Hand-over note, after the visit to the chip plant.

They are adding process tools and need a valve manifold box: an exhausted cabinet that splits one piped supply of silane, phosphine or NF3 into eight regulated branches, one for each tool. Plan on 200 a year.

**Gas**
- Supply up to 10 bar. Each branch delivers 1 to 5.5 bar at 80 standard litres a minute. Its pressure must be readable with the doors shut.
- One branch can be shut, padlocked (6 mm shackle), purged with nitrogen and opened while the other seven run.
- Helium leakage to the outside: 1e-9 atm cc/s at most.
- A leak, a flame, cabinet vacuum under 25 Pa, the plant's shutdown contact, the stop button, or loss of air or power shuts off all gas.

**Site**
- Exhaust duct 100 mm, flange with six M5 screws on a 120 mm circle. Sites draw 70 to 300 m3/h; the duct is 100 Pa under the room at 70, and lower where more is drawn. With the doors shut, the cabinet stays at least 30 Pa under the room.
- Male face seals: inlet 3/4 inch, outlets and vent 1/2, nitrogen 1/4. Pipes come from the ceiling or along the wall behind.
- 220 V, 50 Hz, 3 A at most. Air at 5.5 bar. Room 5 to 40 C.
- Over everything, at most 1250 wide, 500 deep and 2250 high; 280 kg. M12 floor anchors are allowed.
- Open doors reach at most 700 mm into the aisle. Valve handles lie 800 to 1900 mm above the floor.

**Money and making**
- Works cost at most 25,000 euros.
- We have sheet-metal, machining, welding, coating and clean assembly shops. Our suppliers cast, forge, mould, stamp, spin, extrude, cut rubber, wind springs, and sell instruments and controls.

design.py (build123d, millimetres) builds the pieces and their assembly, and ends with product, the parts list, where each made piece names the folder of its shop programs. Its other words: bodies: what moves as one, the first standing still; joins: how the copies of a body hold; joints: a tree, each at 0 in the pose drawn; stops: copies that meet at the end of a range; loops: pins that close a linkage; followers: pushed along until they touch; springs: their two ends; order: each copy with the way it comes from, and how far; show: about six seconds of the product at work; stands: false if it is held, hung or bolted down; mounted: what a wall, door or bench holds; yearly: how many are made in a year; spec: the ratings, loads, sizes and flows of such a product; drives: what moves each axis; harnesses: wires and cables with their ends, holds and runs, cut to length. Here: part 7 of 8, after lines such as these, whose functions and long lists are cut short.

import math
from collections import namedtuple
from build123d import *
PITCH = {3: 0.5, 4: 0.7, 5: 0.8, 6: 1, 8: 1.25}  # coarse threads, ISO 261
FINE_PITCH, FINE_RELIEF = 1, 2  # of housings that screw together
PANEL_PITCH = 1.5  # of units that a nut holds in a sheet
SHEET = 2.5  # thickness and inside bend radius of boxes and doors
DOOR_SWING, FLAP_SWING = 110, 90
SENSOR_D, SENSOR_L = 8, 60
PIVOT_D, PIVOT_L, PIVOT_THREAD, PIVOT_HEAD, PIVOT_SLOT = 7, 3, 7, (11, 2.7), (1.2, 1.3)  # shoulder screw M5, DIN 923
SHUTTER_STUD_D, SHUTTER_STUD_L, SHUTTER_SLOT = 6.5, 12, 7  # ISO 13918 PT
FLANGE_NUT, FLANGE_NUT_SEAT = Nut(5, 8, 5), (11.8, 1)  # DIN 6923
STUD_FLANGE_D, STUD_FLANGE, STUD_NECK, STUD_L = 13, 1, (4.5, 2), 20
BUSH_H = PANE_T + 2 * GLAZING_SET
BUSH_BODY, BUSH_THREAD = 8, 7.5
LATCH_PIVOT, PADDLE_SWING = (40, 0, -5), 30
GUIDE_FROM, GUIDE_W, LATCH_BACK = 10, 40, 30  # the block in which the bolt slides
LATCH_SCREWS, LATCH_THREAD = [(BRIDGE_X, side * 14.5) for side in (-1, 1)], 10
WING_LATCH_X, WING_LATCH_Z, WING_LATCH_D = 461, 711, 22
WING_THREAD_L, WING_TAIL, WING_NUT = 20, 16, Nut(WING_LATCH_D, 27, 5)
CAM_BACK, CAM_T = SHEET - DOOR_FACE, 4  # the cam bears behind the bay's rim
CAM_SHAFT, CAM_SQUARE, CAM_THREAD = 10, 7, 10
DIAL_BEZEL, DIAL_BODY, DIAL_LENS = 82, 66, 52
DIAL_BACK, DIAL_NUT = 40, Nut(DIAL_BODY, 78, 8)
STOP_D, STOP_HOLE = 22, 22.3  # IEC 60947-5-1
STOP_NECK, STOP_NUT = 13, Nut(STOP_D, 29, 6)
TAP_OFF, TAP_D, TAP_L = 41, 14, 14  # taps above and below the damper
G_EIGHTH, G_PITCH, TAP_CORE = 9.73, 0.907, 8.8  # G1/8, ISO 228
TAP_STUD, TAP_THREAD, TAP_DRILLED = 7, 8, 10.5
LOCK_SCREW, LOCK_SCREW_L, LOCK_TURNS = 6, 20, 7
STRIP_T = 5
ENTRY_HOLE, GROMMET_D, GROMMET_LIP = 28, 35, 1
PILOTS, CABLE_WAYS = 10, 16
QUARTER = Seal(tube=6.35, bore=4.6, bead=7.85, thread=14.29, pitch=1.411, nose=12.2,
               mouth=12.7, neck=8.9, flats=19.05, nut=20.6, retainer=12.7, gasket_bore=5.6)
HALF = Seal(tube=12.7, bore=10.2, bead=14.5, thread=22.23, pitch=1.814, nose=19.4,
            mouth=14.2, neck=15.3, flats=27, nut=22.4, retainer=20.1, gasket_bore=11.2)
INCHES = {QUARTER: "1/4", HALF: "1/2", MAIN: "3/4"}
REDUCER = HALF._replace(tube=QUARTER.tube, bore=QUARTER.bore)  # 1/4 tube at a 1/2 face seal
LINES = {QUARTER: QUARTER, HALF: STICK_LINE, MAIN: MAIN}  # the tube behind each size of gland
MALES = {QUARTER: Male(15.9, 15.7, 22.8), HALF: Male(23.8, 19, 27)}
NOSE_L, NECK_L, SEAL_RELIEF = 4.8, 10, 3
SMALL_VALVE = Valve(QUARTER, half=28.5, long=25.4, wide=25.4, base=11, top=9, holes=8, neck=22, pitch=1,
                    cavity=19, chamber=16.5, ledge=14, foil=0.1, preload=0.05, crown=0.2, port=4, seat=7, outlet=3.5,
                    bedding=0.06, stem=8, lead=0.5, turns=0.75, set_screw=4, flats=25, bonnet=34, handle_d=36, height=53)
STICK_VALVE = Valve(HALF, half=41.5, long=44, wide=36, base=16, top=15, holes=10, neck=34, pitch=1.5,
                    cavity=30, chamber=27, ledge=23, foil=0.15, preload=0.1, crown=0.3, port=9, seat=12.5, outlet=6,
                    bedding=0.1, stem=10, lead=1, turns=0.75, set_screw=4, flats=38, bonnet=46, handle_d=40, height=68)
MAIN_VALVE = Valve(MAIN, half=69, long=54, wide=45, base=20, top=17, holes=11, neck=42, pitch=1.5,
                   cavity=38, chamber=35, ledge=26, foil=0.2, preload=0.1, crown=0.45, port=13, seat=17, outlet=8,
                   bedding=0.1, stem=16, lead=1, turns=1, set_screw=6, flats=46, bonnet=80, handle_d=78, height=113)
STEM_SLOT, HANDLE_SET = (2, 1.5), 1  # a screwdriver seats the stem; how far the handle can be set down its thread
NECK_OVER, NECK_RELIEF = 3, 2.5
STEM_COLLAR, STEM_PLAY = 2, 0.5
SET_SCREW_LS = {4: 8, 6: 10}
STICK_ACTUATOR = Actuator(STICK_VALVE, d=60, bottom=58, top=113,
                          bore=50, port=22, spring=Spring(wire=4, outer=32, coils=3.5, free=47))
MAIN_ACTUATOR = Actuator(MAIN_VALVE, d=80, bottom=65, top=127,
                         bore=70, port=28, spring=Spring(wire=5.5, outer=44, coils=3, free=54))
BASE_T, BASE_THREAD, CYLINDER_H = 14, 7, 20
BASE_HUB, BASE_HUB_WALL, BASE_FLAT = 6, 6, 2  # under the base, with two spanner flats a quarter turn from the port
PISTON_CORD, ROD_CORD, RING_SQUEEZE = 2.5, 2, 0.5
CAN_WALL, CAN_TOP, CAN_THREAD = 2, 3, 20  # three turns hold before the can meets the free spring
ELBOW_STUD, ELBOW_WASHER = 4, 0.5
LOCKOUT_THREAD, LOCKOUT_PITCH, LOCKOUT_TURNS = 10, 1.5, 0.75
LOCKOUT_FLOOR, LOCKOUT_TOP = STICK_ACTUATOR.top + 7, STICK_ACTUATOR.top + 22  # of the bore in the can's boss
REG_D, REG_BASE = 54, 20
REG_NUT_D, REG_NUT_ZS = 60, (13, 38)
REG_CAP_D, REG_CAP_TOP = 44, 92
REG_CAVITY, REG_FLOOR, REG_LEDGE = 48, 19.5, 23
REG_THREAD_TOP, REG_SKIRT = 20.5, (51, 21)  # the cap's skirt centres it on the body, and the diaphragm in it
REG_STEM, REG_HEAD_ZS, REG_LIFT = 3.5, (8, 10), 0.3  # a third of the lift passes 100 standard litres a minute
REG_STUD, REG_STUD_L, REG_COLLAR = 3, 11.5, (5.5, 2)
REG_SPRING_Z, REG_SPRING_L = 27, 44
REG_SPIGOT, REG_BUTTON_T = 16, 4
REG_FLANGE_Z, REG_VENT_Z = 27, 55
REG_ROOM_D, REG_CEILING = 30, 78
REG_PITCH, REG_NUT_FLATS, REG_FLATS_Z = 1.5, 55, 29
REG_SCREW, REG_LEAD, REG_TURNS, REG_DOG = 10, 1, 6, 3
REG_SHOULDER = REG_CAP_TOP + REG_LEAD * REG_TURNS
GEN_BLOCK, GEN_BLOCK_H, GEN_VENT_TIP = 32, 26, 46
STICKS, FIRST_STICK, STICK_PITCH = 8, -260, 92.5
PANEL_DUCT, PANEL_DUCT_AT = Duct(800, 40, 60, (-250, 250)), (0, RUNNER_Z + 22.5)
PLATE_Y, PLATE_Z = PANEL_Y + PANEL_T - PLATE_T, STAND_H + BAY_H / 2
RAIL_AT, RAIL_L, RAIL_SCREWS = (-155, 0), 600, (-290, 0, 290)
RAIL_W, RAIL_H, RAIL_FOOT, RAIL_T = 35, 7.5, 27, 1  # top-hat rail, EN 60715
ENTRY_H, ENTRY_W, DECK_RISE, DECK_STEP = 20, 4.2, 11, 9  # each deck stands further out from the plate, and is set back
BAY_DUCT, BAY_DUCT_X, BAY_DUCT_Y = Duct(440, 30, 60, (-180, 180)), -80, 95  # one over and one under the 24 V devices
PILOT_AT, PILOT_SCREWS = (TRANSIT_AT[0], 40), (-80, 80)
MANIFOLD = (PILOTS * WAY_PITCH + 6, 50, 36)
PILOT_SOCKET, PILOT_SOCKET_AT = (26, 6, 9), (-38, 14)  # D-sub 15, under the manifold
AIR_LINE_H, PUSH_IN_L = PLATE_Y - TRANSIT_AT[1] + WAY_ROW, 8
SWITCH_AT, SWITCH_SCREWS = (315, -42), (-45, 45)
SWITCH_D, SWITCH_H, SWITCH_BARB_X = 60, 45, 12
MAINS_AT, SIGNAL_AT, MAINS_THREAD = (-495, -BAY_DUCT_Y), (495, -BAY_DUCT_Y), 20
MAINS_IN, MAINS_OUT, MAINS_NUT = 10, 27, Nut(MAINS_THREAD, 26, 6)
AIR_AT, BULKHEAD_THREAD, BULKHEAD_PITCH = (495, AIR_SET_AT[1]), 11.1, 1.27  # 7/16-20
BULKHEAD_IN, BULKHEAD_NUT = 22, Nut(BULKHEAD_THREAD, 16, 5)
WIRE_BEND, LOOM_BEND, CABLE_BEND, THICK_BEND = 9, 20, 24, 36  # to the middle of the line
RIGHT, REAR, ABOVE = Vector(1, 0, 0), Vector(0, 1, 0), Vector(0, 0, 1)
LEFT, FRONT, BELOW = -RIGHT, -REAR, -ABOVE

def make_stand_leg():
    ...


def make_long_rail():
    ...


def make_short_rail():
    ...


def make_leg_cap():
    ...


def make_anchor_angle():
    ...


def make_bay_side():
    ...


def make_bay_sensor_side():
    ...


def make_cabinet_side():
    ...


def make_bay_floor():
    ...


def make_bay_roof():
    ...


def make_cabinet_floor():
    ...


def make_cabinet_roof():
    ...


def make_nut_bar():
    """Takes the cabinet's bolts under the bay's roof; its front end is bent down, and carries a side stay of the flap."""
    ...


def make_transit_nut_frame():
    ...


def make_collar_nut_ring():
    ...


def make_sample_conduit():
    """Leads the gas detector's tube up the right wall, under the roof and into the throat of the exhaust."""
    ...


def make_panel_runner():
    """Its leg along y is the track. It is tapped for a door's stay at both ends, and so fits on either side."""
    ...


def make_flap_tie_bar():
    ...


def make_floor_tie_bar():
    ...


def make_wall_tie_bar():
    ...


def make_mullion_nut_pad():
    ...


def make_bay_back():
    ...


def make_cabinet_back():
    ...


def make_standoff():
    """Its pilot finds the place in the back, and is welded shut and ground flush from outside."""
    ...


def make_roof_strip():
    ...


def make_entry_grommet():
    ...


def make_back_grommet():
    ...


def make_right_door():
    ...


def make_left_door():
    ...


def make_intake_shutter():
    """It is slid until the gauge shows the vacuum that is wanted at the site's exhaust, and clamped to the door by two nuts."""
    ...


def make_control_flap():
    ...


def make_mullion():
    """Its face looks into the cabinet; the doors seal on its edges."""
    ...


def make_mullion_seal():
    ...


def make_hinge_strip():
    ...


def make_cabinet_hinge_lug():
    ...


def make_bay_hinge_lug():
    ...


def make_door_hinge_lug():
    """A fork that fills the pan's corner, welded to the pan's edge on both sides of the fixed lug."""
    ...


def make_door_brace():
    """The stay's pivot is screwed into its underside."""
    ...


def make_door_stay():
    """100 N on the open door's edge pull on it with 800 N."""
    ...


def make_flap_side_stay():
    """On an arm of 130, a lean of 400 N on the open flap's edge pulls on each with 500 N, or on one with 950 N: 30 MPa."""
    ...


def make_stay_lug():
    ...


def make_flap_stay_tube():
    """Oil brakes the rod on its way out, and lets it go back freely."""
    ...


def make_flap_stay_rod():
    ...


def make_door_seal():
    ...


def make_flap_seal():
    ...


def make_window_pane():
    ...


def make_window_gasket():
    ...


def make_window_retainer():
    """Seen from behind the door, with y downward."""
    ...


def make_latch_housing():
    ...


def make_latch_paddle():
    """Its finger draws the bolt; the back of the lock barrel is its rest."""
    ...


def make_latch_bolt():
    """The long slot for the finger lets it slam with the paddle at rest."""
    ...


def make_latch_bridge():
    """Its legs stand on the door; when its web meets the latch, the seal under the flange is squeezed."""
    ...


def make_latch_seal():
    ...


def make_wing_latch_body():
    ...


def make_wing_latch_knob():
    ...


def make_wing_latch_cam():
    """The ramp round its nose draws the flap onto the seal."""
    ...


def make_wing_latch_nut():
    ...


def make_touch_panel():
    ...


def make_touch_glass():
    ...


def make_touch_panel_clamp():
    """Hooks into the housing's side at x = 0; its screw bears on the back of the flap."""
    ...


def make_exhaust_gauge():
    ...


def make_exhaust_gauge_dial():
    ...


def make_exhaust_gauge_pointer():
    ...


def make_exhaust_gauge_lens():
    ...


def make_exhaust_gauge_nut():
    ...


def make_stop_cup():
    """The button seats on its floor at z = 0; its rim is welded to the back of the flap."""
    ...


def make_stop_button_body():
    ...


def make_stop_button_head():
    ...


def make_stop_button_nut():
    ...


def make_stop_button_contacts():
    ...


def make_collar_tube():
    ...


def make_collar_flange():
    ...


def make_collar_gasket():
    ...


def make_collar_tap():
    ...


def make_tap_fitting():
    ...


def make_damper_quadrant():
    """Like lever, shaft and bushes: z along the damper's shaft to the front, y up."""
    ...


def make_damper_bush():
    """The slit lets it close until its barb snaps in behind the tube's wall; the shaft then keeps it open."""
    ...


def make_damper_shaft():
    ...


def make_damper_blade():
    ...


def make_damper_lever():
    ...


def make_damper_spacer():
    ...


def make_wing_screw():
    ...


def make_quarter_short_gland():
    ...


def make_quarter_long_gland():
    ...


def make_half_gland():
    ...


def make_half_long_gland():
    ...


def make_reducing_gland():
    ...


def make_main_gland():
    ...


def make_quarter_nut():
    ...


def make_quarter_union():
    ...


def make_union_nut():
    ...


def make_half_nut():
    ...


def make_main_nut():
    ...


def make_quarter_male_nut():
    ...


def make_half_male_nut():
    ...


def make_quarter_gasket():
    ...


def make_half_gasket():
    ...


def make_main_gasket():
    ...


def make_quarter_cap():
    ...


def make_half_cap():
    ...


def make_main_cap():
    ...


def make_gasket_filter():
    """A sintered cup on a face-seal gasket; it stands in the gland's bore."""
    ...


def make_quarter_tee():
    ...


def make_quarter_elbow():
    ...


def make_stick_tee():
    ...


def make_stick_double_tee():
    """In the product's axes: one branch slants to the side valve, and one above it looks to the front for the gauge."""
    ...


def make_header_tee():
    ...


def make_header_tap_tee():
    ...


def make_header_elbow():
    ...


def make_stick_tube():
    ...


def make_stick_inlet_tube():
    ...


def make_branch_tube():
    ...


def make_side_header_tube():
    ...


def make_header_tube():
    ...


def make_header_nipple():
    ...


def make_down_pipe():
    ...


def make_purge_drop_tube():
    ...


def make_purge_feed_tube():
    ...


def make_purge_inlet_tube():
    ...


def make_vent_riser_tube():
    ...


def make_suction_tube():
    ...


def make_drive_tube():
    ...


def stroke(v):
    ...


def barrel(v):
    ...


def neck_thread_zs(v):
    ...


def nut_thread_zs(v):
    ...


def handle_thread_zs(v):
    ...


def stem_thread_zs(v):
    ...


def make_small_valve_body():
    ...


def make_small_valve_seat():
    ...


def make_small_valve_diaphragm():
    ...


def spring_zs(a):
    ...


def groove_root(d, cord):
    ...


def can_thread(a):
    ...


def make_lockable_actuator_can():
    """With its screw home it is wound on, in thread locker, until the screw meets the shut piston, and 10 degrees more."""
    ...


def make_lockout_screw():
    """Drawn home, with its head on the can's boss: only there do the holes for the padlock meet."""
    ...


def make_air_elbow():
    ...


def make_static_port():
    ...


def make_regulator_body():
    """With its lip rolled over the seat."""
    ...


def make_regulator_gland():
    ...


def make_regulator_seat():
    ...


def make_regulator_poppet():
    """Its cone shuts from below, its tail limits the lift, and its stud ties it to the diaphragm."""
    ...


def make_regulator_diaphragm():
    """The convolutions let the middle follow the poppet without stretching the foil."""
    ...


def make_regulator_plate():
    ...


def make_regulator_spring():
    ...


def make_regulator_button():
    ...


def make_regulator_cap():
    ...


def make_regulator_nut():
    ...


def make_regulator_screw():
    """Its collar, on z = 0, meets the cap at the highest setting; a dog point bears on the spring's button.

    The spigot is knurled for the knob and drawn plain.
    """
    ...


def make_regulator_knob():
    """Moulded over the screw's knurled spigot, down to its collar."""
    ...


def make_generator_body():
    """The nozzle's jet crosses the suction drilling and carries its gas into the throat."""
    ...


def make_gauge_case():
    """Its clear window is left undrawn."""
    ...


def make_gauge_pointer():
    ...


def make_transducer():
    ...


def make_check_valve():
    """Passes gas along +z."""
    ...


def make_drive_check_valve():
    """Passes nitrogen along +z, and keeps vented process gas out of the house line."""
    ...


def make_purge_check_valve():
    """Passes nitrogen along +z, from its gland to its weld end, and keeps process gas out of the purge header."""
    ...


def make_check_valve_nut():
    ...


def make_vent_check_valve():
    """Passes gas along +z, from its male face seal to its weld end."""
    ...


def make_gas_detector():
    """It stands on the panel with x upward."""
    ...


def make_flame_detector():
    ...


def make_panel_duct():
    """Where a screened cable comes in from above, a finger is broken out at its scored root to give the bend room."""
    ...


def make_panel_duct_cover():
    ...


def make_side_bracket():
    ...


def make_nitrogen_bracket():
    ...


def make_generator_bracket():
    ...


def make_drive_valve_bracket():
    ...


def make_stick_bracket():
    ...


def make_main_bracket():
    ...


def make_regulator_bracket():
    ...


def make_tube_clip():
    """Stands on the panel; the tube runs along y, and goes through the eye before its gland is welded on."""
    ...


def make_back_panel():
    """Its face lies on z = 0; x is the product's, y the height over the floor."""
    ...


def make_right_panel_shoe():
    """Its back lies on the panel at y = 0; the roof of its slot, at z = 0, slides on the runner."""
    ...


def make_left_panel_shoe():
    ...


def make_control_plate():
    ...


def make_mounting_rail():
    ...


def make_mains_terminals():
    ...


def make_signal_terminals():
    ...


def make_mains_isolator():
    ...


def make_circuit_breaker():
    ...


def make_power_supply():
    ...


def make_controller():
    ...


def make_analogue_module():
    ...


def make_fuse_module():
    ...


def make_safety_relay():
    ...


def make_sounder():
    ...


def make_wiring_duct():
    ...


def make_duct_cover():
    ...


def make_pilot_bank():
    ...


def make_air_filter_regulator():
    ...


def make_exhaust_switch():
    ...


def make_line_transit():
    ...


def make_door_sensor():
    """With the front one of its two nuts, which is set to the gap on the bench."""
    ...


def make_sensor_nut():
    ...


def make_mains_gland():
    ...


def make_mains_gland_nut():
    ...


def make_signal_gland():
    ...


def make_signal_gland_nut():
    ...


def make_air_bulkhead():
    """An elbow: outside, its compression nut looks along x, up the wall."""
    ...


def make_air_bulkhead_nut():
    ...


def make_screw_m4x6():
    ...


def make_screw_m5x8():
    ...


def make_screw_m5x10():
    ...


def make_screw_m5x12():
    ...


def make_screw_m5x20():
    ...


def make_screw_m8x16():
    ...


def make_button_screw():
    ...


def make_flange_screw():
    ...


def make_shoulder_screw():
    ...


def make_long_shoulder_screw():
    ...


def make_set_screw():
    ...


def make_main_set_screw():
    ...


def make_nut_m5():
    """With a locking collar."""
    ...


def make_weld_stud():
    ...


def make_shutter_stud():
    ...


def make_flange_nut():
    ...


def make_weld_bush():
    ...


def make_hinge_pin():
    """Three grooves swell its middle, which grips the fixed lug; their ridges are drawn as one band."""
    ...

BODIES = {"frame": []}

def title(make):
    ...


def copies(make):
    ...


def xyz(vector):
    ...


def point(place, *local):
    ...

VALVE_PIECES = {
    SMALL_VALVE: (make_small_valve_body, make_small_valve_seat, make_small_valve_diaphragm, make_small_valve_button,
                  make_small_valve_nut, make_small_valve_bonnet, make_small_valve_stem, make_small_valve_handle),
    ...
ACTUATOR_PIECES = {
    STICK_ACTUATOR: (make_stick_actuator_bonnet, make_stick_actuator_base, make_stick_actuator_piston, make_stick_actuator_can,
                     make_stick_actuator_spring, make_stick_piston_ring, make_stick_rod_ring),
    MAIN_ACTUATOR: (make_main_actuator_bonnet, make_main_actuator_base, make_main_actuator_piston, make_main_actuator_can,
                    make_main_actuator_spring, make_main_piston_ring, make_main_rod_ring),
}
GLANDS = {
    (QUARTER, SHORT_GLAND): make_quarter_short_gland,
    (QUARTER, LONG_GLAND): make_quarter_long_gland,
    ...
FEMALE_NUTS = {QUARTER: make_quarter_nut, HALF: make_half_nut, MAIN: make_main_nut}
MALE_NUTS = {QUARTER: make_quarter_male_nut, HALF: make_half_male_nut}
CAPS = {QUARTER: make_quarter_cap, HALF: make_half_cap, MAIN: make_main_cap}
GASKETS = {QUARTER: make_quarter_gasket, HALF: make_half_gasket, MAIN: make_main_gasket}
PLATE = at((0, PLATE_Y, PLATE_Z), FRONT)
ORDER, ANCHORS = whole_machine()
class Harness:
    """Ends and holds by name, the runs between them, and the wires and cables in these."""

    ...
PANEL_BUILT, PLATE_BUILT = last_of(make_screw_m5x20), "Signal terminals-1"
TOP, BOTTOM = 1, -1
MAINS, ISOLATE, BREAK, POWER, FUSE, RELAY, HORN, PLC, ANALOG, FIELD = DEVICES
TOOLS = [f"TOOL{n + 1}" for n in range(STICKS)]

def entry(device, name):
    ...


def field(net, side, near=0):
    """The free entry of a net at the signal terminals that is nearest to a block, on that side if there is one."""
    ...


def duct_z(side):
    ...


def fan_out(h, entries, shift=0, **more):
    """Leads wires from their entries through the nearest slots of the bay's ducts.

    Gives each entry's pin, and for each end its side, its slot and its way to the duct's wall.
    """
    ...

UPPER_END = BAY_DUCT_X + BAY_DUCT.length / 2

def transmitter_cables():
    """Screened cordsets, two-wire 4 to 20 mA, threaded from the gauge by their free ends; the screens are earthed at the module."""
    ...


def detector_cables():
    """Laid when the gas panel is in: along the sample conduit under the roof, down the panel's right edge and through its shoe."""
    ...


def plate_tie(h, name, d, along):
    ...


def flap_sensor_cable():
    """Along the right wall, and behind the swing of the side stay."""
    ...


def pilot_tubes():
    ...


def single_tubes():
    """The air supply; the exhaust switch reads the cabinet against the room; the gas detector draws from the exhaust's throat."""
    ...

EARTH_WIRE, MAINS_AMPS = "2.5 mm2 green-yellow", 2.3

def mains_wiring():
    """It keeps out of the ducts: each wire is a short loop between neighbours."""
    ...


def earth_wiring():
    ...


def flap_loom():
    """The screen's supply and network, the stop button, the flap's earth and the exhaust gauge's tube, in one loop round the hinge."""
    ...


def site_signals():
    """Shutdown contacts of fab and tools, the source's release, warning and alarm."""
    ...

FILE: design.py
# ---- The control plate, wired on the bench
def plate_connections():
    """Net, its two entries, size and colour, and amps."""
    plus, minus, signal, foreign = "0.5 mm2 red", "0.5 mm2 black", "0.5 mm2 white", "0.5 mm2 orange"
    wires = [("+24V", entry(POWER, "P2"), entry(FUSE, "IN"), "1.5 mm2 red", 2), ("0V", entry(POWER, "M2"), entry(FUSE, "M"), minus, 0.02),
             ("0V", entry(POWER, "M1"), field("0V", BOTTOM), "1.5 mm2 black", 2),
             ("PE", entry(MAINS, "PE4"), field("PE", BOTTOM), EARTH_WIRE, 0),
             ("0V>PE", field("0V", BOTTOM, 11), field("PE", BOTTOM, 12), "1.5 mm2 green-yellow", 0)]
    for net, device, name, size, amps in (
            ("24V1", FUSE, "O1", plus, 1.1), *[(f"24V{n}", FUSE, f"O{n}", plus, 0.35) for n in (2, 3, 4)],
            ("24V1", PLC, "L", plus, 0.5), ("0V", PLC, "M", minus, 0.5), ("0V", PLC, "1M", minus, 0.06), ("24V1", PLC, "2L", plus, 0.06),
            ("PE", PLC, "FE", "0.75 mm2 green-yellow", 0), ("PE", ANALOG, "FE", "0.75 mm2 green-yellow", 0),
            ("24V1", ANALOG, "L", plus, 0.1), ("0V", ANALOG, "M", minus, 0.3), ("24V4", ANALOG, "U", plus, 0.2),
            ("GAS", ANALOG, "I11", signal, 0.02), ("0V", HORN, "M", minus, 0.04),
            ("24V2", RELAY, "A1", plus, 0.12), ("0V", RELAY, "A2", minus, 0.12), ("24V2", RELAY, "13", plus, 0.21),
            ("24V1", RELAY, "33", plus, 0.01),
            *[(net, RELAY, name, signal, 0.01) for net, name in (
                ("TEST1", "T1"), ("TEST2", "T2"), ("STOP1", "I1"), ("STOP2", "I2"), ("EXHAUST", "I3"), ("FAB_OK", "I4"))],
            *[(net, PLC, f"I{n + 1}", signal, 0.01) for n, net in enumerate(("LEFT_DOOR", "RIGHT_DOOR", "FLAP"))],
            *[(net, PLC, f"I{n + 9}", signal, 0.01) for n, net in enumerate(TOOLS)],
            ("SOURCE_A", RELAY, "23", foreign, 0.1), ("SOURCE_B", RELAY, "24", foreign, 0.1),
            ("FAB", PLC, "3L", foreign, 0.1), ("WARNING", PLC, "Q14", foreign, 0.05), ("ALARM", PLC, "Q15", foreign, 0.05)):
        e = entry(device, name)
        wires.append((net, e, field(net, e.side, 12 if net == "TEST2" else 0), size, amps))
    wires += [(net, field(net, BOTTOM), field(net, TOP, 18), size, 0.05)
              for net, size in (("TEST2", signal), ("FLAME_OK", signal), ("24V4", plus))]
    return wires + [(net, entry(*start), entry(*end), size, amps) for net, start, end, size, amps in (
        ("24V_SAFE", (RELAY, "14"), (PLC, "1L"), plus, 0.21), ("RELAY_ON", (RELAY, "34"), (PLC, "I4"), signal, 0.01),
        ("FUSES_OK", (FUSE, "OK"), (PLC, "I5"), signal, 0.01), ("HORN", (PLC, "Q11"), (HORN, "P"), signal, 0.04),
        ("MUTE", (PLC, "Q12"), (RELAY, "MUTE"), signal, 0.01), ("RESET", (PLC, "Q13"), (RELAY, "RESET"), signal, 0.01))]


def plate_wiring():
    """A bundle in each duct, and a loom that links their right ends; the cables of pilots and exhaust switch join it there."""
    h = Harness("Control plate", PLATE_BUILT)
    lanes = {BOTTOM: (PLATE_Y - RAIL_H - ENTRY_H, duct_z(BOTTOM)), TOP: (PLATE_Y - 39, duct_z(TOP))}
    colours = "white brown green yellow grey pink blue red black violet".split()
    pilots = [(f"PILOT{n + 1}", colours[n], 0.02, entry(PLC, f"Q{n + 1}")) for n in range(PILOTS)]
    pilots.append(("0V", "orange", 0.21, field("0V", BOTTOM, 10)))  # their common, on the plug's last pin
    switch = [(net, colour, 0.01, field(net, BOTTOM, 15)) for net, colour in (("TEST1", "brown"), ("EXHAUST", "blue"))]
    wires = plate_connections()
    pins, ways = fan_out(h, [e for wire in wires for e in wire[1:3]] + [core[-1] for core in pilots + switch])
    for net, a, b, size, amps in wires:
        h.wire(net, pins[a[:2]], pins[b[:2]], size, amps)
    fork, tie = h.hold("fork", (UPPER_END + 2, *lanes[BOTTOM]), RIGHT), plate_tie(h, "link", 8, ABOVE)
    x = h.places[tie].X
    h.run(fork, (x, *lanes[BOTTOM]), tie, bend=LOOM_BEND, dressed=True)
    links = {BOTTOM: [fork], TOP: [tie, h.places[tie] + ABOVE * 20, (x, lanes[TOP][0], duct_z(TOP) - 35), (x, *lanes[TOP])]}
    for side, duct in ((BOTTOM, "Wiring duct-1"), (TOP, "Wiring duct-2")):
        y, z = lanes[side]
        branches = [(x, via if via[-1].Z == z or via[-1].Y == y else [*via, Vector(via[-1].X, via[-1].Y, z)])
                    for way_side, x, via in ways if way_side == side]
        h.trunk(duct, y, z, [(UPPER_END, links[side]), *branches], WIRE_BEND, dressed=True)
    socket, (y, z) = point(PLATE, PILOT_AT[0] + PILOT_SOCKET_AT[0], PILOT_AT[1] - MANIFOLD[1] / 2, PILOT_SOCKET_AT[1]), lanes[BOTTOM]
    h.end("pilots", "Pilot bank-1", "D-sub 15", socket, BELOW, row=RIGHT)
    h.end("switch", "Exhaust switch-1", "lead", point(PLATE, SWITCH_AT[0] + 1 - SWITCH_D / 2 - PUSH_IN_L, SWITCH_AT[1], AIR_LINE_H), LEFT)
    for name, kind, d, size, cores, off, corners in (
            ("pilots", "12x0.25 cable", 7.4, 0.25, pilots, 0, [(socket.X, socket.Y - 4, z)]),
            ("switch", "2x0.25 cable", 4.2, 0.25, switch, -9, [h.places["switch"] + LEFT * 22, (215, y - 9, z)])):
        strip = h.end(f"{name} strip", None, "strip", h.places[fork] + Vector(28, off), LEFT)
        h.run(name, *corners, strip, bend=THICK_BEND)
        h.run(strip, fork, bend=WIRE_BEND, dressed=True)
        h.cable(kind, d, name, strip, [[net, "15" if net == "0V" else str(k + 1), str(k + 1), colour, amps]
                                       for k, (net, colour, amps, _) in enumerate(cores)])
        for k, (net, colour, amps, e) in enumerate(cores):
            h.wire(net, f"{strip}.{k + 1}", pins[e[:2]], f"{size} mm2 {colour}", amps)


transmitter_cables()
detector_cables()
flap_sensor_cable()
pilot_tubes()
single_tubes()
mains_wiring()
earth_wiring()
flap_loom()
site_signals()
plate_wiring()


# ======== Materials, finishes and threads

def thread(male, d, pitch, start, end):
    start, end = (p if isinstance(p, (tuple, Vector)) else (0, 0, p) for p in (start, end))
    return {"male": male, "d": d, "pitch": pitch, "from": xyz(start), "to": xyz(end)}


def male_seal_thread(seal, tip, inward, length):
    return thread(True, seal.thread, seal.pitch, Vector(tip) + inward * NOSE_L, Vector(tip) + inward * (length - SEAL_RELIEF))


def female_seal_thread(seal):
    return thread(False, seal.thread, seal.pitch, -seal.mouth, -1)


def made(material, finish, *makes, **more):
    return {title(make): {"folder": make.__name__.removeprefix("make_"), "material": material, "finish": finish, **more} for make in makes}


def bought(make, name, material=None, finish=None, grams=None, *threads, inside=None):
    entry = {"bought": name, "material": material, "finish": finish, "inside": inside, "grams": grams, "threads": list(threads)}
    return {title(make): {key: value for key, value in entry.items() if value}}


def fastener(make, name):
    return bought(make, name, STAINLESS, "stainless")


PAINT, STAINLESS, WET, NUT_STEEL = "#d6d7d8 paint", "stainless steel 304", "stainless steel 316L", "stainless steel 316"
MILD_STEEL, ALUMINIUM, HOUSING = "mild steel S235", "aluminium 6061-T6", "PA6-GF30 V0"


def o_ring_piece(make, bore, cord):
    return bought(make, f"ORING {bore:g}x{cord:g}", "rubber FKM")


def nut_thread(nut, pitch=PANEL_PITCH):
    return thread(False, nut.d, pitch, 0, nut.height)


def cup_point(make, d):
    name = f"set screw M{d} x {SET_SCREW_LS[d]}, cup point, ISO 4029, stainless"
    return bought(make, name, STAINLESS, "stainless", None, thread(True, d, PITCH[d], 0, -SET_SCREW_LS[d]))


def enclosure_pieces():
    stay = "soft-down flap stay 6/15, oil damped on extension at 165 N, end stop for 1000 N"
    return {
        **made(MILD_STEEL, PAINT, make_stand_leg, make_long_rail, make_short_rail, make_leg_cap, make_anchor_angle),
        **made(MILD_STEEL, PAINT, make_standoff, make_cabinet_hinge_lug, make_bay_hinge_lug, make_door_hinge_lug),
        **made(MILD_STEEL, PAINT, make_nut_bar, make_transit_nut_frame, make_collar_nut_ring, make_mullion_nut_pad),
        **made("steel DC01", PAINT, make_bay_side, make_bay_sensor_side, make_bay_floor, make_bay_roof, make_bay_back),
        **made("steel DC01", PAINT, make_cabinet_side, make_cabinet_floor, make_cabinet_roof, make_cabinet_back, make_roof_strip),
        **made("steel DC01", PAINT, make_mullion, make_left_door, make_right_door, make_control_flap),
        **made("steel DC01", PAINT, make_window_retainer, make_latch_bridge, make_stop_cup),
        **made("steel DC01", "dark grey paint", make_intake_shutter),
        **made("foam", "black rubber", make_door_seal, make_flap_seal, make_latch_seal, make_mullion_seal),
        **made("felt", "black rubber", make_window_gasket),
        **made(MILD_STEEL, PAINT, make_panel_runner, make_hinge_strip, make_door_brace, make_stay_lug, make_sample_conduit),
        **made(MILD_STEEL, PAINT, make_flap_tie_bar, make_floor_tie_bar, make_wall_tie_bar),
        **made(STAINLESS, "stainless", make_door_stay, make_flap_side_stay),
        **bought(make_flap_stay_tube, stay, MILD_STEEL, "black paint", 130),
        **bought(make_flap_stay_rod, stay, MILD_STEEL, "chrome", 55),
        **bought(make_window_pane, "wired fire glass E30, 364 x 514 x 6.8", "glass", "clear #3a62c0", 3000),
        **bought(make_entry_grommet, f"membrane grommet {ENTRY_HOLE} x {STRIP_T}", "rubber EPDM", "dark grey rubber"),
        **bought(make_back_grommet, f"membrane grommet {ENTRY_HOLE} x {SHEET}", "rubber EPDM", "dark grey rubber"),
    }


def latch_pieces():
    slam, wing = "stainless paddle slam latch 132 x 104 with lock and sprung bolt", "quarter-turn wing latch 22 mm, grip 40, with detent"
    bridge_threads = [thread(False, 5, PITCH[5], (x, y, -LATCH_BACK), (x, y, LATCH_THREAD - LATCH_BACK)) for x, y in LATCH_SCREWS]
    cam_thread = thread(False, 5, PITCH[5], -CAM_BACK - CAM_T, CAM_THREAD - CAM_BACK - CAM_T)
    return {
        **bought(make_latch_housing, slam, STAINLESS, "#8e8e8e paint", 330, *bridge_threads),
        **bought(make_latch_paddle, slam, STAINLESS, "#8e8e8e paint", 140),
        **bought(make_latch_bolt, slam, STAINLESS, "stainless", 100),
        **bought(make_wing_latch_body, wing, "zinc", "black paint", 60, thread(True, WING_LATCH_D, PANEL_PITCH, 0, -WING_THREAD_L)),
        **bought(make_wing_latch_knob, wing, "zinc", "black paint", 80, cam_thread),
        **bought(make_wing_latch_cam, wing, MILD_STEEL, "zinc steel", 27),
        **bought(make_wing_latch_nut, wing, MILD_STEEL, "zinc steel", 10, nut_thread(WING_NUT)),
    }


def exhaust_pieces():
    return {
        **made("rubber EPDM", "black rubber", make_collar_gasket),
        **made(STAINLESS, "stainless", make_collar_tube, make_collar_flange, make_damper_quadrant),
        **made(STAINLESS, "stainless", make_damper_shaft, make_damper_blade, make_damper_lever, make_damper_spacer),
        **made(STAINLESS, "stainless", make_collar_tap, threads=[thread(False, G_EIGHTH, G_PITCH, TAP_L, TAP_L - TAP_THREAD)]),
        **made("PTFE", "white plastic", make_damper_bush),
        **bought(make_tap_fitting, "compression fitting G1/8 to 1/4 inch, capped", NUT_STEEL, "stainless", None,
                 thread(True, G_EIGHTH, G_PITCH, 0, -TAP_STUD)),
        **bought(make_wing_screw, "wing screw M6 x 20, DIN 316, stainless", STAINLESS, "stainless", 15,
                 thread(True, LOCK_SCREW, PITCH[LOCK_SCREW], -LOCK_SCREW_L, 0)),
    }


def gas_line_pieces():
    return {
        **made(STAINLESS, "stainless", make_side_bracket, make_generator_bracket, make_nitrogen_bracket),
        **made(STAINLESS, "stainless", make_stick_bracket, make_drive_valve_bracket, make_main_bracket, make_regulator_bracket),
        **made(ALUMINIUM, "aluminium", make_back_panel, make_tube_clip, make_left_panel_shoe, make_right_panel_shoe),
        **made(WET, "stainless", make_quarter_tee, make_quarter_elbow, make_stick_tee, make_stick_double_tee),
        **made(WET, "stainless", make_header_tee, make_header_tap_tee, make_header_elbow),
        **made(WET, "stainless", make_stick_tube, make_stick_inlet_tube, make_branch_tube, make_side_header_tube),
        **made(WET, "stainless", make_header_tube, make_header_nipple, make_down_pipe),
        **made(WET, "stainless", make_purge_drop_tube, make_purge_feed_tube, make_purge_inlet_tube),
        **made(WET, "stainless", make_vent_riser_tube, make_suction_tube, make_drive_tube),
    }


def face_seal_pieces():
    pieces = bought(make_gasket_filter, "face seal gasket filter 1/2 in retainer clip, sintered 316L", WET, "stainless")
    union = "face seal union 1/4 with two captive nuts"
    pieces |= bought(make_quarter_union, union, WET, "stainless")
    pieces |= bought(make_union_nut, union, NUT_STEEL, "stainless", None, female_seal_thread(QUARTER))
    for seal, size in INCHES.items():
        pair = f"face seal gland and nut {size}, tube {LINES[seal].tube}"
        female = female_seal_thread(seal)
        for make in (make for (of_seal, _), make in GLANDS.items() if of_seal == seal):
            pieces |= bought(make, pair, WET, "stainless")
        pieces |= bought(FEMALE_NUTS[seal], pair, NUT_STEEL, "stainless", None, female)
        pieces |= bought(GASKETS[seal], f"nickel gasket in retainer clip for face seal {size}", "nickel alloy 200", "silver")
        pieces |= bought(CAPS[seal], f"face seal cap {size} with gasket", NUT_STEEL, "stainless", None, female)
        if seal in MALES:
            male = thread(True, seal.thread, seal.pitch, NOSE_L, MALES[seal].start)
            pieces |= bought(MALE_NUTS[seal], pair, NUT_STEEL, "stainless", None, male)
    return pieces | bought(make_reducing_gland, f"face seal reducing gland 1/2, tube {REDUCER.tube}", WET, "stainless")


def valve_pieces(v, handle_finish):
    body, seat, diaphragm, button, nut, bonnet_piece, stem, handle = VALVE_PIECES[v]
    ends = [male_seal_thread(v.seal, way * v.half, -way, v.half - v.long / 2) for way in (LEFT, RIGHT)]
    (low, high), (hub, hub_top) = stem_thread_zs(v), handle_thread_zs(v)
    return {
        **made(WET, "stainless", body, set=True, threads=[*ends, thread(True, v.neck, v.pitch, *neck_thread_zs(v))]),
        **made("PCTFE", "white plastic", seat),
        **made("stainless spring steel 301", "stainless", diaphragm, flexible=True),
        **made("polyimide", "brown plastic", button),
        **made(STAINLESS, "stainless", nut, threads=[thread(False, v.neck, v.pitch, *nut_thread_zs(v))]),
        **made(STAINLESS, "stainless", bonnet_piece, threads=[thread(False, v.stem, v.lead, low, high)]),
        **made("bronze CuAl10", "bronze", stem, threads=[thread(True, v.stem, v.lead, hub_top - HANDLE_SET, low + FINE_RELIEF)]),
        **made(ALUMINIUM, handle_finish, handle, threads=[thread(False, v.stem, v.lead, hub, hub_top)]),
    }


def actuator_pieces(a):
    bonnet_piece, base, piston, can, spring, piston_ring, rod_ring = ACTUATOR_PIECES[a]
    neck = (barrel(a.valve), FINE_PITCH, a.bottom - BASE_HUB, a.bottom + BASE_THREAD)
    skirt = (can_thread(a), FINE_PITCH, a.bottom, a.bottom + CAN_THREAD)
    return {
        **made(STAINLESS, "stainless", bonnet_piece, threads=[thread(True, *neck)]),
        **made(ALUMINIUM, "aluminium", base, threads=[thread(False, *neck), thread(True, *skirt)]),
        **made(ALUMINIUM, "aluminium", piston),
        **made(ALUMINIUM, "aluminium", can, threads=[thread(False, *skirt)]),
        **made("spring steel", "blackened steel", spring),
        **o_ring_piece(piston_ring, groove_root(a.bore, PISTON_CORD), PISTON_CORD),
        **o_ring_piece(rod_ring, groove_root(a.valve.stem, ROD_CORD), ROD_CORD),
    }

def lockout_pieces():
    a, screw = STICK_ACTUATOR, (LOCKOUT_THREAD, LOCKOUT_PITCH)
    skirt, ceiling = thread(False, can_thread(a), FINE_PITCH, a.bottom, a.bottom + CAN_THREAD), spring_zs(a)[1]
    male = thread(True, *screw, ceiling - stroke(a.valve), LOCKOUT_FLOOR + STEM_PLAY - NECK_RELIEF)
    return {
        **made(ALUMINIUM, "aluminium", make_lockable_actuator_can, threads=[skirt, thread(False, *screw, LOCKOUT_FLOOR, ceiling)]),
        **made("brass C360", "brass", make_lockout_screw, threads=[male]),
    }


def regulator_pieces():
    ring_nut, stud, screw = (REG_D, REG_PITCH), (REG_STUD, PITCH[REG_STUD]), (REG_SCREW, REG_LEAD)
    return {
        **made(WET, "stainless", make_regulator_gland),
        **made(WET, "stainless", make_regulator_body, set=True, threads=[thread(True, *ring_nut, REG_THREAD_TOP, REG_NUT_ZS[0])]),
        **made(STAINLESS, "stainless", make_regulator_nut, threads=[thread(False, *ring_nut, REG_NUT_ZS[0], REG_FLANGE_Z - 2 * REG_PITCH)]),
        **made(WET, "stainless", make_regulator_poppet, threads=[thread(True, *stud, REG_LEDGE + REG_STUD_L, REG_LEDGE + 1)]),
        **made(STAINLESS, "stainless", make_regulator_plate, threads=[thread(False, *stud, REG_LEDGE + 2, REG_SPRING_Z + REG_BUTTON_T)]),
        **made("brass C360", "nickel", make_regulator_cap, threads=[thread(False, *screw, REG_CEILING, REG_CAP_TOP)]),
        **made(STAINLESS, "stainless", make_regulator_screw, threads=[thread(True, *screw, 0, REG_CEILING - REG_SHOULDER)]),
        **made("PCTFE", "white plastic", make_regulator_seat),
        **made("stainless spring steel 301", "stainless", make_regulator_diaphragm, flexible=True),
        **made("spring steel", "blackened steel", make_regulator_spring),
        **made("brass C360", "brass", make_regulator_button),
        **made("ABS", "#26282e plastic", make_regulator_knob),
    }


def generator_pieces():
    vent = male_seal_thread(HALF, (0, 0, GEN_VENT_TIP), BELOW, GEN_VENT_TIP - GEN_BLOCK_H)
    return made(WET, "stainless", make_generator_body, threads=[vent])


def instrument_pieces():
    gauge = "high-purity pressure gauge 2 inch with transmitter, -1 to 10 bar, 4-20 mA, 24 V, M8 socket, back entry 1/4 face seal"
    dial = "differential pressure gauge 0 to 100 Pa, panel mount"
    check = "welded check valve 1/4 female face seal to butt weld, opens at 0.14 bar"
    male = male_seal_thread(QUARTER, (0, 0, 0), ABOVE, MALES[QUARTER].start)
    ends = [male_seal_thread(QUARTER, way * SMALL_VALVE.half, -way, MALES[QUARTER].start) for way in (BELOW, ABOVE)]
    return {
        **bought(make_gauge_case, gauge, WET, "stainless", 137, male, inside="white paint"),
        **bought(make_gauge_pointer, gauge, "aluminium", "black paint", 0.2),
        **bought(make_transducer, "high-purity pressure transducer -1 to 16 bar, 4-20 mA, 24 V, M12 socket, 1/4 face seal",
                 WET, "stainless", 140, male),
        **bought(make_check_valve, "welded check valve 1/4 face seal", WET, "stainless", 85, *ends),
        **bought(make_drive_check_valve, "welded check valve 1/4 butt weld, opens at 0.14 bar", WET, "stainless", 50),
        **bought(make_vent_check_valve, check.replace("female", "male"), WET, "stainless", 70, male),
        **bought(make_purge_check_valve, check, WET, "stainless", 56),
        **bought(make_check_valve_nut, check, NUT_STEEL, "stainless", None, female_seal_thread(QUARTER)),
        **bought(make_gas_detector, "extractive gas detector 24 V 5 W, 4-20 mA on M12, alarm contact on M8",
                 "PC-ABS V0", "light grey plastic", 800),
        **bought(make_flame_detector, "UV/IR flame detector on swivel foot, 120 degree view, 24 V 3 W, alarm contact, 3 m lead",
                 "aluminium", "red paint", 500),
        **bought(make_exhaust_gauge, dial, "PA6-GF30", "#2e2e2e plastic", 140, thread(True, DIAL_BODY, PANEL_PITCH, 0, -DIAL_BACK)),
        **bought(make_exhaust_gauge_dial, dial, "aluminium", "#a8a8a8 paint", 5),
        **bought(make_exhaust_gauge_lens, dial, "PC", "clear", 12),
        **bought(make_exhaust_gauge_pointer, dial, "aluminium", "dark grey paint", 0.2),
        **bought(make_exhaust_gauge_nut, dial, "PA6-GF30", "black plastic", 14, nut_thread(DIAL_NUT)),
        **bought(make_exhaust_switch, "differential pressure switch 20 to 200 Pa, 24 V, 1 m lead", "PC", "black plastic", 110),
        **bought(make_door_sensor, "inductive sensor M8, non-flush, 4 mm, PNP 24 V, 3 m lead", "brass", "nickel", 16,
                 thread(True, SENSOR_D, FINE_PITCH, 0, -SENSOR_L)),
        **bought(make_sensor_nut, "ISO4035 M8x1"),
    }


def duct_pieces(duct, make_channel, make_cover):
    return {
        **bought(make_channel, f"slotted wiring duct {duct.w} x {duct.h}, {duct.length} long", "PVC", "grey plastic"),
        **bought(make_cover, f"snap-on cover for wiring duct {duct.w}, {duct.length} long", "PVC", "grey plastic"),
    }


def control_pieces():
    screen = "operator touch screen 10.1 inch with four clamps, 24 V 9 W"
    stop = "emergency stop switch 22 mm, flat 40 mm head, latching, 2 NC"
    gland_name, pale = "cable gland M20 x 1.5, cable 7 to 13 mm, nylon", "light grey plastic"
    return {
        **made(ALUMINIUM, "aluminium", make_control_plate),
        **bought(make_mounting_rail, f"top-hat rail {RAIL_W} x {RAIL_H}, EN 60715, {RAIL_L} long", "galvanised steel DX51D", "zinc steel"),
        **bought(make_mains_terminals, "mains terminal blocks L, N and two PE, 4 mm2, rail mount", HOUSING, pale, 50),
        **bought(make_mains_isolator, "main switch, 2-pole isolator 230 V 16 A, padlockable, rail mount", HOUSING, pale, 110),
        **bought(make_circuit_breaker, "circuit breaker 2-pole C4 230 V", HOUSING, pale, 136),
        **bought(make_power_supply, "rail power supply 24 V 5 A 120 W", HOUSING, pale, 432),
        **bought(make_fuse_module, "electronic fuse 24 V, one channel of 2 A and three of 1 A, rail mount", "PC V0", pale, 110),
        **bought(make_safety_relay, "PLC safety relay with timed muting, 4 in, 3 out, 22.5 wide, 24 V", "PC V0", "yellow plastic", 200),
        **bought(make_sounder, "rail sounder 24 V 1 W", "PC V0", pale, 70),
        **bought(make_controller, "PLC CPU, 24 in, 16 relay out, 125 wide, 24 V", "PC V0", "dark grey plastic", 440),
        **bought(make_analogue_module, "PLC analogue module, 16 in with loop supply, 90 wide, 24 V", "PC V0", "dark grey plastic", 350),
        **bought(make_signal_terminals, "24 three-deck terminal blocks 2.5 mm2, two of them PE, bridges, rail mount", HOUSING, pale, 480),
        **bought(make_touch_panel, screen, "PC-ABS V0", "#2e2e2e plastic", 1160),
        **bought(make_touch_glass, screen, "glass", "#7f8196 plastic", 215),
        **bought(make_touch_panel_clamp, screen, "PA6", "black plastic", 7),
        **bought(make_stop_button_body, stop, "PA6", pale, 22, thread(True, STOP_D, PANEL_PITCH, -STOP_NECK, -0.5)),
        **bought(make_stop_button_head, stop, "PA6", "#e02828 plastic", 14),
        **bought(make_stop_button_nut, stop, "PA6", "grey plastic", 4, nut_thread(STOP_NUT)),
        **bought(make_stop_button_contacts, stop, "PA6", "grey plastic", 28),
        **bought(make_mains_gland, gland_name, "PA6", pale, 13, thread(True, MAINS_THREAD, PANEL_PITCH, 0, -MAINS_IN)),
        **bought(make_mains_gland_nut, gland_name, "PA6", pale, 2, nut_thread(MAINS_NUT)),
        **bought(make_signal_gland, gland_name, "PA6", pale, 13, thread(True, MAINS_THREAD, PANEL_PITCH, 0, -MAINS_IN)),
        **bought(make_signal_gland_nut, gland_name, "PA6", pale, 2, nut_thread(MAINS_NUT)),
        **bought(make_line_transit, f"cable and tube entry plate, {PILOTS + CABLE_WAYS} ways, IP66", "PA6", "black plastic", 90),
        **duct_pieces(BAY_DUCT, make_wiring_duct, make_duct_cover),
        **duct_pieces(PANEL_DUCT, make_panel_duct, make_panel_duct_cover),
    }


def pilot_air_pieces():
    bulkhead, stud = "bulkhead elbow, 1/4 inch compression to 6 mm push-in", thread(True, 5, PITCH[5], 0, -ELBOW_STUD)
    return {
        **bought(make_air_bulkhead, bulkhead, NUT_STEEL, "stainless", None, thread(True, BULKHEAD_THREAD, BULKHEAD_PITCH, 0, -BULKHEAD_IN)),
        **bought(make_air_bulkhead_nut, bulkhead, NUT_STEEL, "stainless", None, nut_thread(BULKHEAD_NUT, BULKHEAD_PITCH)),
        **bought(make_air_filter_regulator, "air filter regulator G1/4 with bracket", "aluminium", "light grey paint", 260),
        **bought(make_pilot_bank, "manifold of ten 3/2 solenoid pilot valves, normally closed, no manual override, 24 V 0.5 W each, "
                 "D-sub 15", "aluminium", "light grey plastic", 750),
        **bought(make_air_elbow, "push-in elbow M5 with captive sealing washer, 4 mm tube", "brass", "nickel", 5, stud),
        **bought(make_static_port, "push-in branch tee M5 with captive sealing washer, 4 mm tube", "brass", "nickel", 8, stud),
    }


def fastener_pieces():
    return {
        **fastener(make_screw_m4x6, "ISO4762 M4x6"),
        **fastener(make_screw_m5x8, "ISO4762 M5x8"),
        **fastener(make_screw_m5x10, "ISO4762 M5x10"),
        **fastener(make_screw_m5x12, "ISO4762 M5x12"),
        **fastener(make_screw_m5x20, "ISO4762 M5x20"),
        **fastener(make_screw_m8x16, "ISO4762 M8x16"),
        **fastener(make_button_screw, "ISO7380 M5x16"),
        **bought(make_flange_screw, "flanged button head screw M5 x 10, stainless A2", STAINLESS, "stainless", None,
                 thread(True, 5, PITCH[5], 0, -10)),
        **bought(make_shoulder_screw, "shoulder screw M5 x 3, DIN 923, stainless, with locking patch", STAINLESS, "stainless", None,
                 thread(True, 5, PITCH[5], 0, -PIVOT_THREAD)),
        **bought(make_long_shoulder_screw, "shoulder screw M5 x 12, DIN 923, stainless, with locking patch", STAINLESS, "stainless", None,
                 thread(True, 5, PITCH[5], 0, -PIVOT_THREAD)),
        **cup_point(make_set_screw, STICK_VALVE.set_screw),
        **cup_point(make_main_set_screw, MAIN_VALVE.set_screw),
        **fastener(make_nut_m5, "ISO7040 M5"),
        **bought(make_flange_nut, "serrated flange nut M5, class 8, zinc plated, DIN 6923", "steel, class 8", "zinc steel", 2.1,
                 nut_thread(FLANGE_NUT, PITCH[5])),
        **fastener(make_hinge_pin, "centre-grooved pin 6 x 40, ISO 8742, stainless"),
        **bought(make_weld_bush, "weld bush M5, 8 x 12 with 13 mm flange, steel 4.8, copper plated", MILD_STEEL, "copper plated steel", 4.2,
                 thread(False, 5, PITCH[5], BUSH_H, BUSH_H - BUSH_THREAD)),
        **bought(make_weld_stud, "weld stud M5 x 20 with 13 mm flange, steel 4.8, copper plated", MILD_STEEL, "copper plated steel", 3.4,
                 thread(True, 5, PITCH[5], STUD_FLANGE, STUD_L)),
        **bought(make_shutter_stud, "weld stud M5 x 12, ISO 13918 PT, steel 4.8, copper plated", MILD_STEEL, "copper plated steel", 1.6,
                 thread(True, 5, PITCH[5], STUD_NECK[1], SHUTTER_STUD_L)),
    }


PIECES = {
    **enclosure_pieces(),
    **latch_pieces(),
    **exhaust_pieces(),
    **gas_line_pieces(),
    **face_seal_pieces(),
    **valve_pieces(SMALL_VALVE, "#8fb4dc anodised"),
    **valve_pieces(STICK_VALVE, "#1d4f9c anodised"),
    **valve_pieces(MAIN_VALVE, "aluminium"),
    **actuator_pieces(STICK_ACTUATOR),
    **actuator_pieces(MAIN_ACTUATOR),
    **lockout_pieces(),
    **regulator_pieces(),
    **generator_pieces(),
    **instrument_pieces(),
    **control_pieces(),
    **pilot_air_pieces(),
    **fastener_pieces(),
}



def on_each_stick(name, value):
    return {name.format(n + 1): value for n in range(STICKS)}


LATCHES_OPEN = {"left paddle": PADDLE_SWING, "right paddle": PADDLE_SWING, "left wing latch": 90, "right wing latch": 90}
DOORS_OPEN = {"left door": DOOR_SWING, "right door": DOOR_SWING, "flap": FLAP_SWING}
HAND_VALVES_SHUT = {"main hand valve": 360 * MAIN_VALVE.turns, **on_each_stick("outlet valve {}", 360 * STICK_VALVE.turns)}
AIR_VALVES_SHUT = {"main air valve": stroke(MAIN_VALVE), **on_each_stick("air valve {}", stroke(STICK_VALVE))}
LOCKED_OUT = on_each_stick("air valve {} lockout", 360 * LOCKOUT_TURNS)
PURGE_VALVES_SHUT = {name: 360 * SMALL_VALVE.turns for name in BODIES if name.startswith(("purge", "vent", "header", "nitrogen"))}
REGULATORS_SET = {**on_each_stick("regulator {}", 180 * REG_TURNS), **on_each_stick("regulator {} poppet", REG_LIFT)}

if __name__ == "__main__":
    assembly = Compound(children=[
        *copies(make_stand_leg),  # Stand leg
        *copies(make_long_rail),  # Long rail
        *copies(make_short_rail),  # Short rail
        *copies(make_leg_cap),  # Leg cap
        *copies(make_anchor_angle),  # Anchor angle
        *copies(make_bay_side),  # Bay side
        *copies(make_bay_sensor_side),  # Bay sensor side
        *copies(make_cabinet_side),  # Cabinet side
        *copies(make_bay_floor),  # Bay floor
        *copies(make_bay_roof),  # Bay roof
        *copies(make_cabinet_floor),  # Cabinet floor
        *copies(make_cabinet_roof),  # Cabinet roof
        *copies(make_bay_back),  # Bay back
        *copies(make_cabinet_back),  # Cabinet back
        *copies(make_standoff),  # Standoff
        *copies(make_nut_bar),  # Nut bar
        *copies(make_transit_nut_frame),  # Transit nut frame
        *copies(make_collar_nut_ring),  # Collar nut ring
        *copies(make_sample_conduit),  # Sample conduit
        *copies(make_mullion_nut_pad),  # Mullion nut pad
        *copies(make_flap_tie_bar),  # Flap tie bar
        *copies(make_floor_tie_bar),  # Floor tie bar
        *copies(make_wall_tie_bar),  # Wall tie bar
        *copies(make_panel_runner),  # Panel runner
        *copies(make_roof_strip),  # Roof strip
        *copies(make_entry_grommet),  # Entry grommet
        *copies(make_back_grommet),  # Back grommet
        *copies(make_right_door),  # Right door
        *copies(make_left_door),  # Left door
        *copies(make_intake_shutter),  # Intake shutter
        *copies(make_control_flap),  # Control flap
        *copies(make_mullion),  # Mullion
        *copies(make_mullion_seal),  # Mullion seal
        *copies(make_hinge_strip),  # Hinge strip
        *copies(make_cabinet_hinge_lug),  # Cabinet hinge lug
        *copies(make_bay_hinge_lug),  # Bay hinge lug
        *copies(make_door_hinge_lug),  # Door hinge lug
        *copies(make_door_brace),  # Door brace
        *copies(make_door_stay),  # Door stay
        *copies(make_flap_side_stay),  # Flap side stay
        *copies(make_stay_lug),  # Stay lug
        *copies(make_flap_stay_tube),  # Flap stay tube
        *copies(make_flap_stay_rod),  # Flap stay rod
        *copies(make_door_seal),  # Door seal
        *copies(make_flap_seal),  # Flap seal
        *copies(make_window_pane),  # Window pane
        *copies(make_window_gasket),  # Window gasket
        *copies(make_window_retainer),  # Window retainer
        *copies(make_latch_housing),  # Latch housing
        *copies(make_latch_paddle),  # Latch paddle
        *copies(make_latch_bolt),  # Latch bolt
        *copies(make_latch_bridge),  # Latch bridge
        *copies(make_latch_seal),  # Latch seal
        *copies(make_wing_latch_body),  # Wing latch body
        *copies(make_wing_latch_knob),  # Wing latch knob
        *copies(make_wing_latch_cam),  # Wing latch cam
        *copies(make_wing_latch_nut),  # Wing latch nut
        *copies(make_touch_panel),  # Touch panel
        *copies(make_touch_glass),  # Touch glass
        *copies(make_touch_panel_clamp),  # Touch panel clamp
        *copies(make_exhaust_gauge),  # Exhaust gauge
        *copies(make_exhaust_gauge_lens),  # Exhaust gauge lens
        *copies(make_exhaust_gauge_dial),  # Exhaust gauge dial
        *copies(make_exhaust_gauge_pointer),  # Exhaust gauge pointer
        *copies(make_exhaust_gauge_nut),  # Exhaust gauge nut
        *copies(make_stop_cup),  # Stop cup
        *copies(make_stop_button_body),  # Stop button body
        *copies(make_stop_button_head),  # Stop button head
        *copies(make_stop_button_nut),  # Stop button nut
        *copies(make_stop_button_contacts),  # Stop button contacts
        *copies(make_collar_tube),  # Collar tube
        *copies(make_collar_flange),  # Collar flange
        *copies(make_collar_gasket),  # Collar gasket
        *copies(make_collar_tap),  # Collar tap
        *copies(make_tap_fitting),  # Tap fitting
        *copies(make_damper_quadrant),  # Damper quadrant
        *copies(make_damper_bush),  # Damper bush
        *copies(make_damper_shaft),  # Damper shaft
        *copies(make_damper_blade),  # Damper blade
        *copies(make_damper_lever),  # Damper lever
        *copies(make_damper_spacer),  # Damper spacer
        *copies(make_wing_screw),  # Wing screw
        *copies(make_quarter_short_gland),  # Quarter short gland
        *copies(make_quarter_long_gland),  # Quarter long gland
        *copies(make_half_gland),  # Half gland
        *copies(make_half_long_gland),  # Half long gland
        *copies(make_reducing_gland),  # Reducing gland
        *copies(make_main_gland),  # Main gland
        *copies(make_quarter_nut),  # Quarter nut
        *copies(make_quarter_union),  # Quarter union
        *copies(make_union_nut),  # Union nut
        *copies(make_half_nut),  # Half nut
        *copies(make_main_nut),  # Main nut
        *copies(make_quarter_male_nut),  # Quarter male nut
        *copies(make_half_male_nut),  # Half male nut
        *copies(make_quarter_gasket),  # Quarter gasket
        *copies(make_half_gasket),  # Half gasket
        *copies(make_main_gasket),  # Main gasket
        *copies(make_quarter_cap),  # Quarter cap
        *copies(make_half_cap),  # Half cap
        *copies(make_main_cap),  # Main cap
        *copies(make_gasket_filter),  # Gasket filter
        *copies(make_quarter_tee),  # Quarter tee
        *copies(make_quarter_elbow),  # Quarter elbow
        *copies(make_stick_tee),  # Stick tee
        *copies(make_stick_double_tee),  # Stick double tee
        *copies(make_header_tee),  # Header tee
        *copies(make_header_tap_tee),  # Header tap tee
        *copies(make_header_elbow),  # Header elbow
        *copies(make_stick_tube),  # Stick tube
        *copies(make_stick_inlet_tube),  # Stick inlet tube
        *copies(make_branch_tube),  # Branch tube
        *copies(make_side_header_tube),  # Side header tube
        *copies(make_header_tube),  # Header tube
        *copies(make_header_nipple),  # Header nipple
        *copies(make_down_pipe),  # Down pipe
        *copies(make_purge_drop_tube),  # Purge drop tube
        *copies(make_purge_feed_tube),  # Purge feed tube
        *copies(make_purge_inlet_tube),  # Purge inlet tube
        *copies(make_vent_riser_tube),  # Vent riser tube
        *copies(make_suction_tube),  # Suction tube
        *copies(make_drive_tube),  # Drive tube
        *copies(make_small_valve_body),  # Small valve body
        *copies(make_small_valve_seat),  # Small valve seat
        *copies(make_small_valve_diaphragm),  # Small valve diaphragm
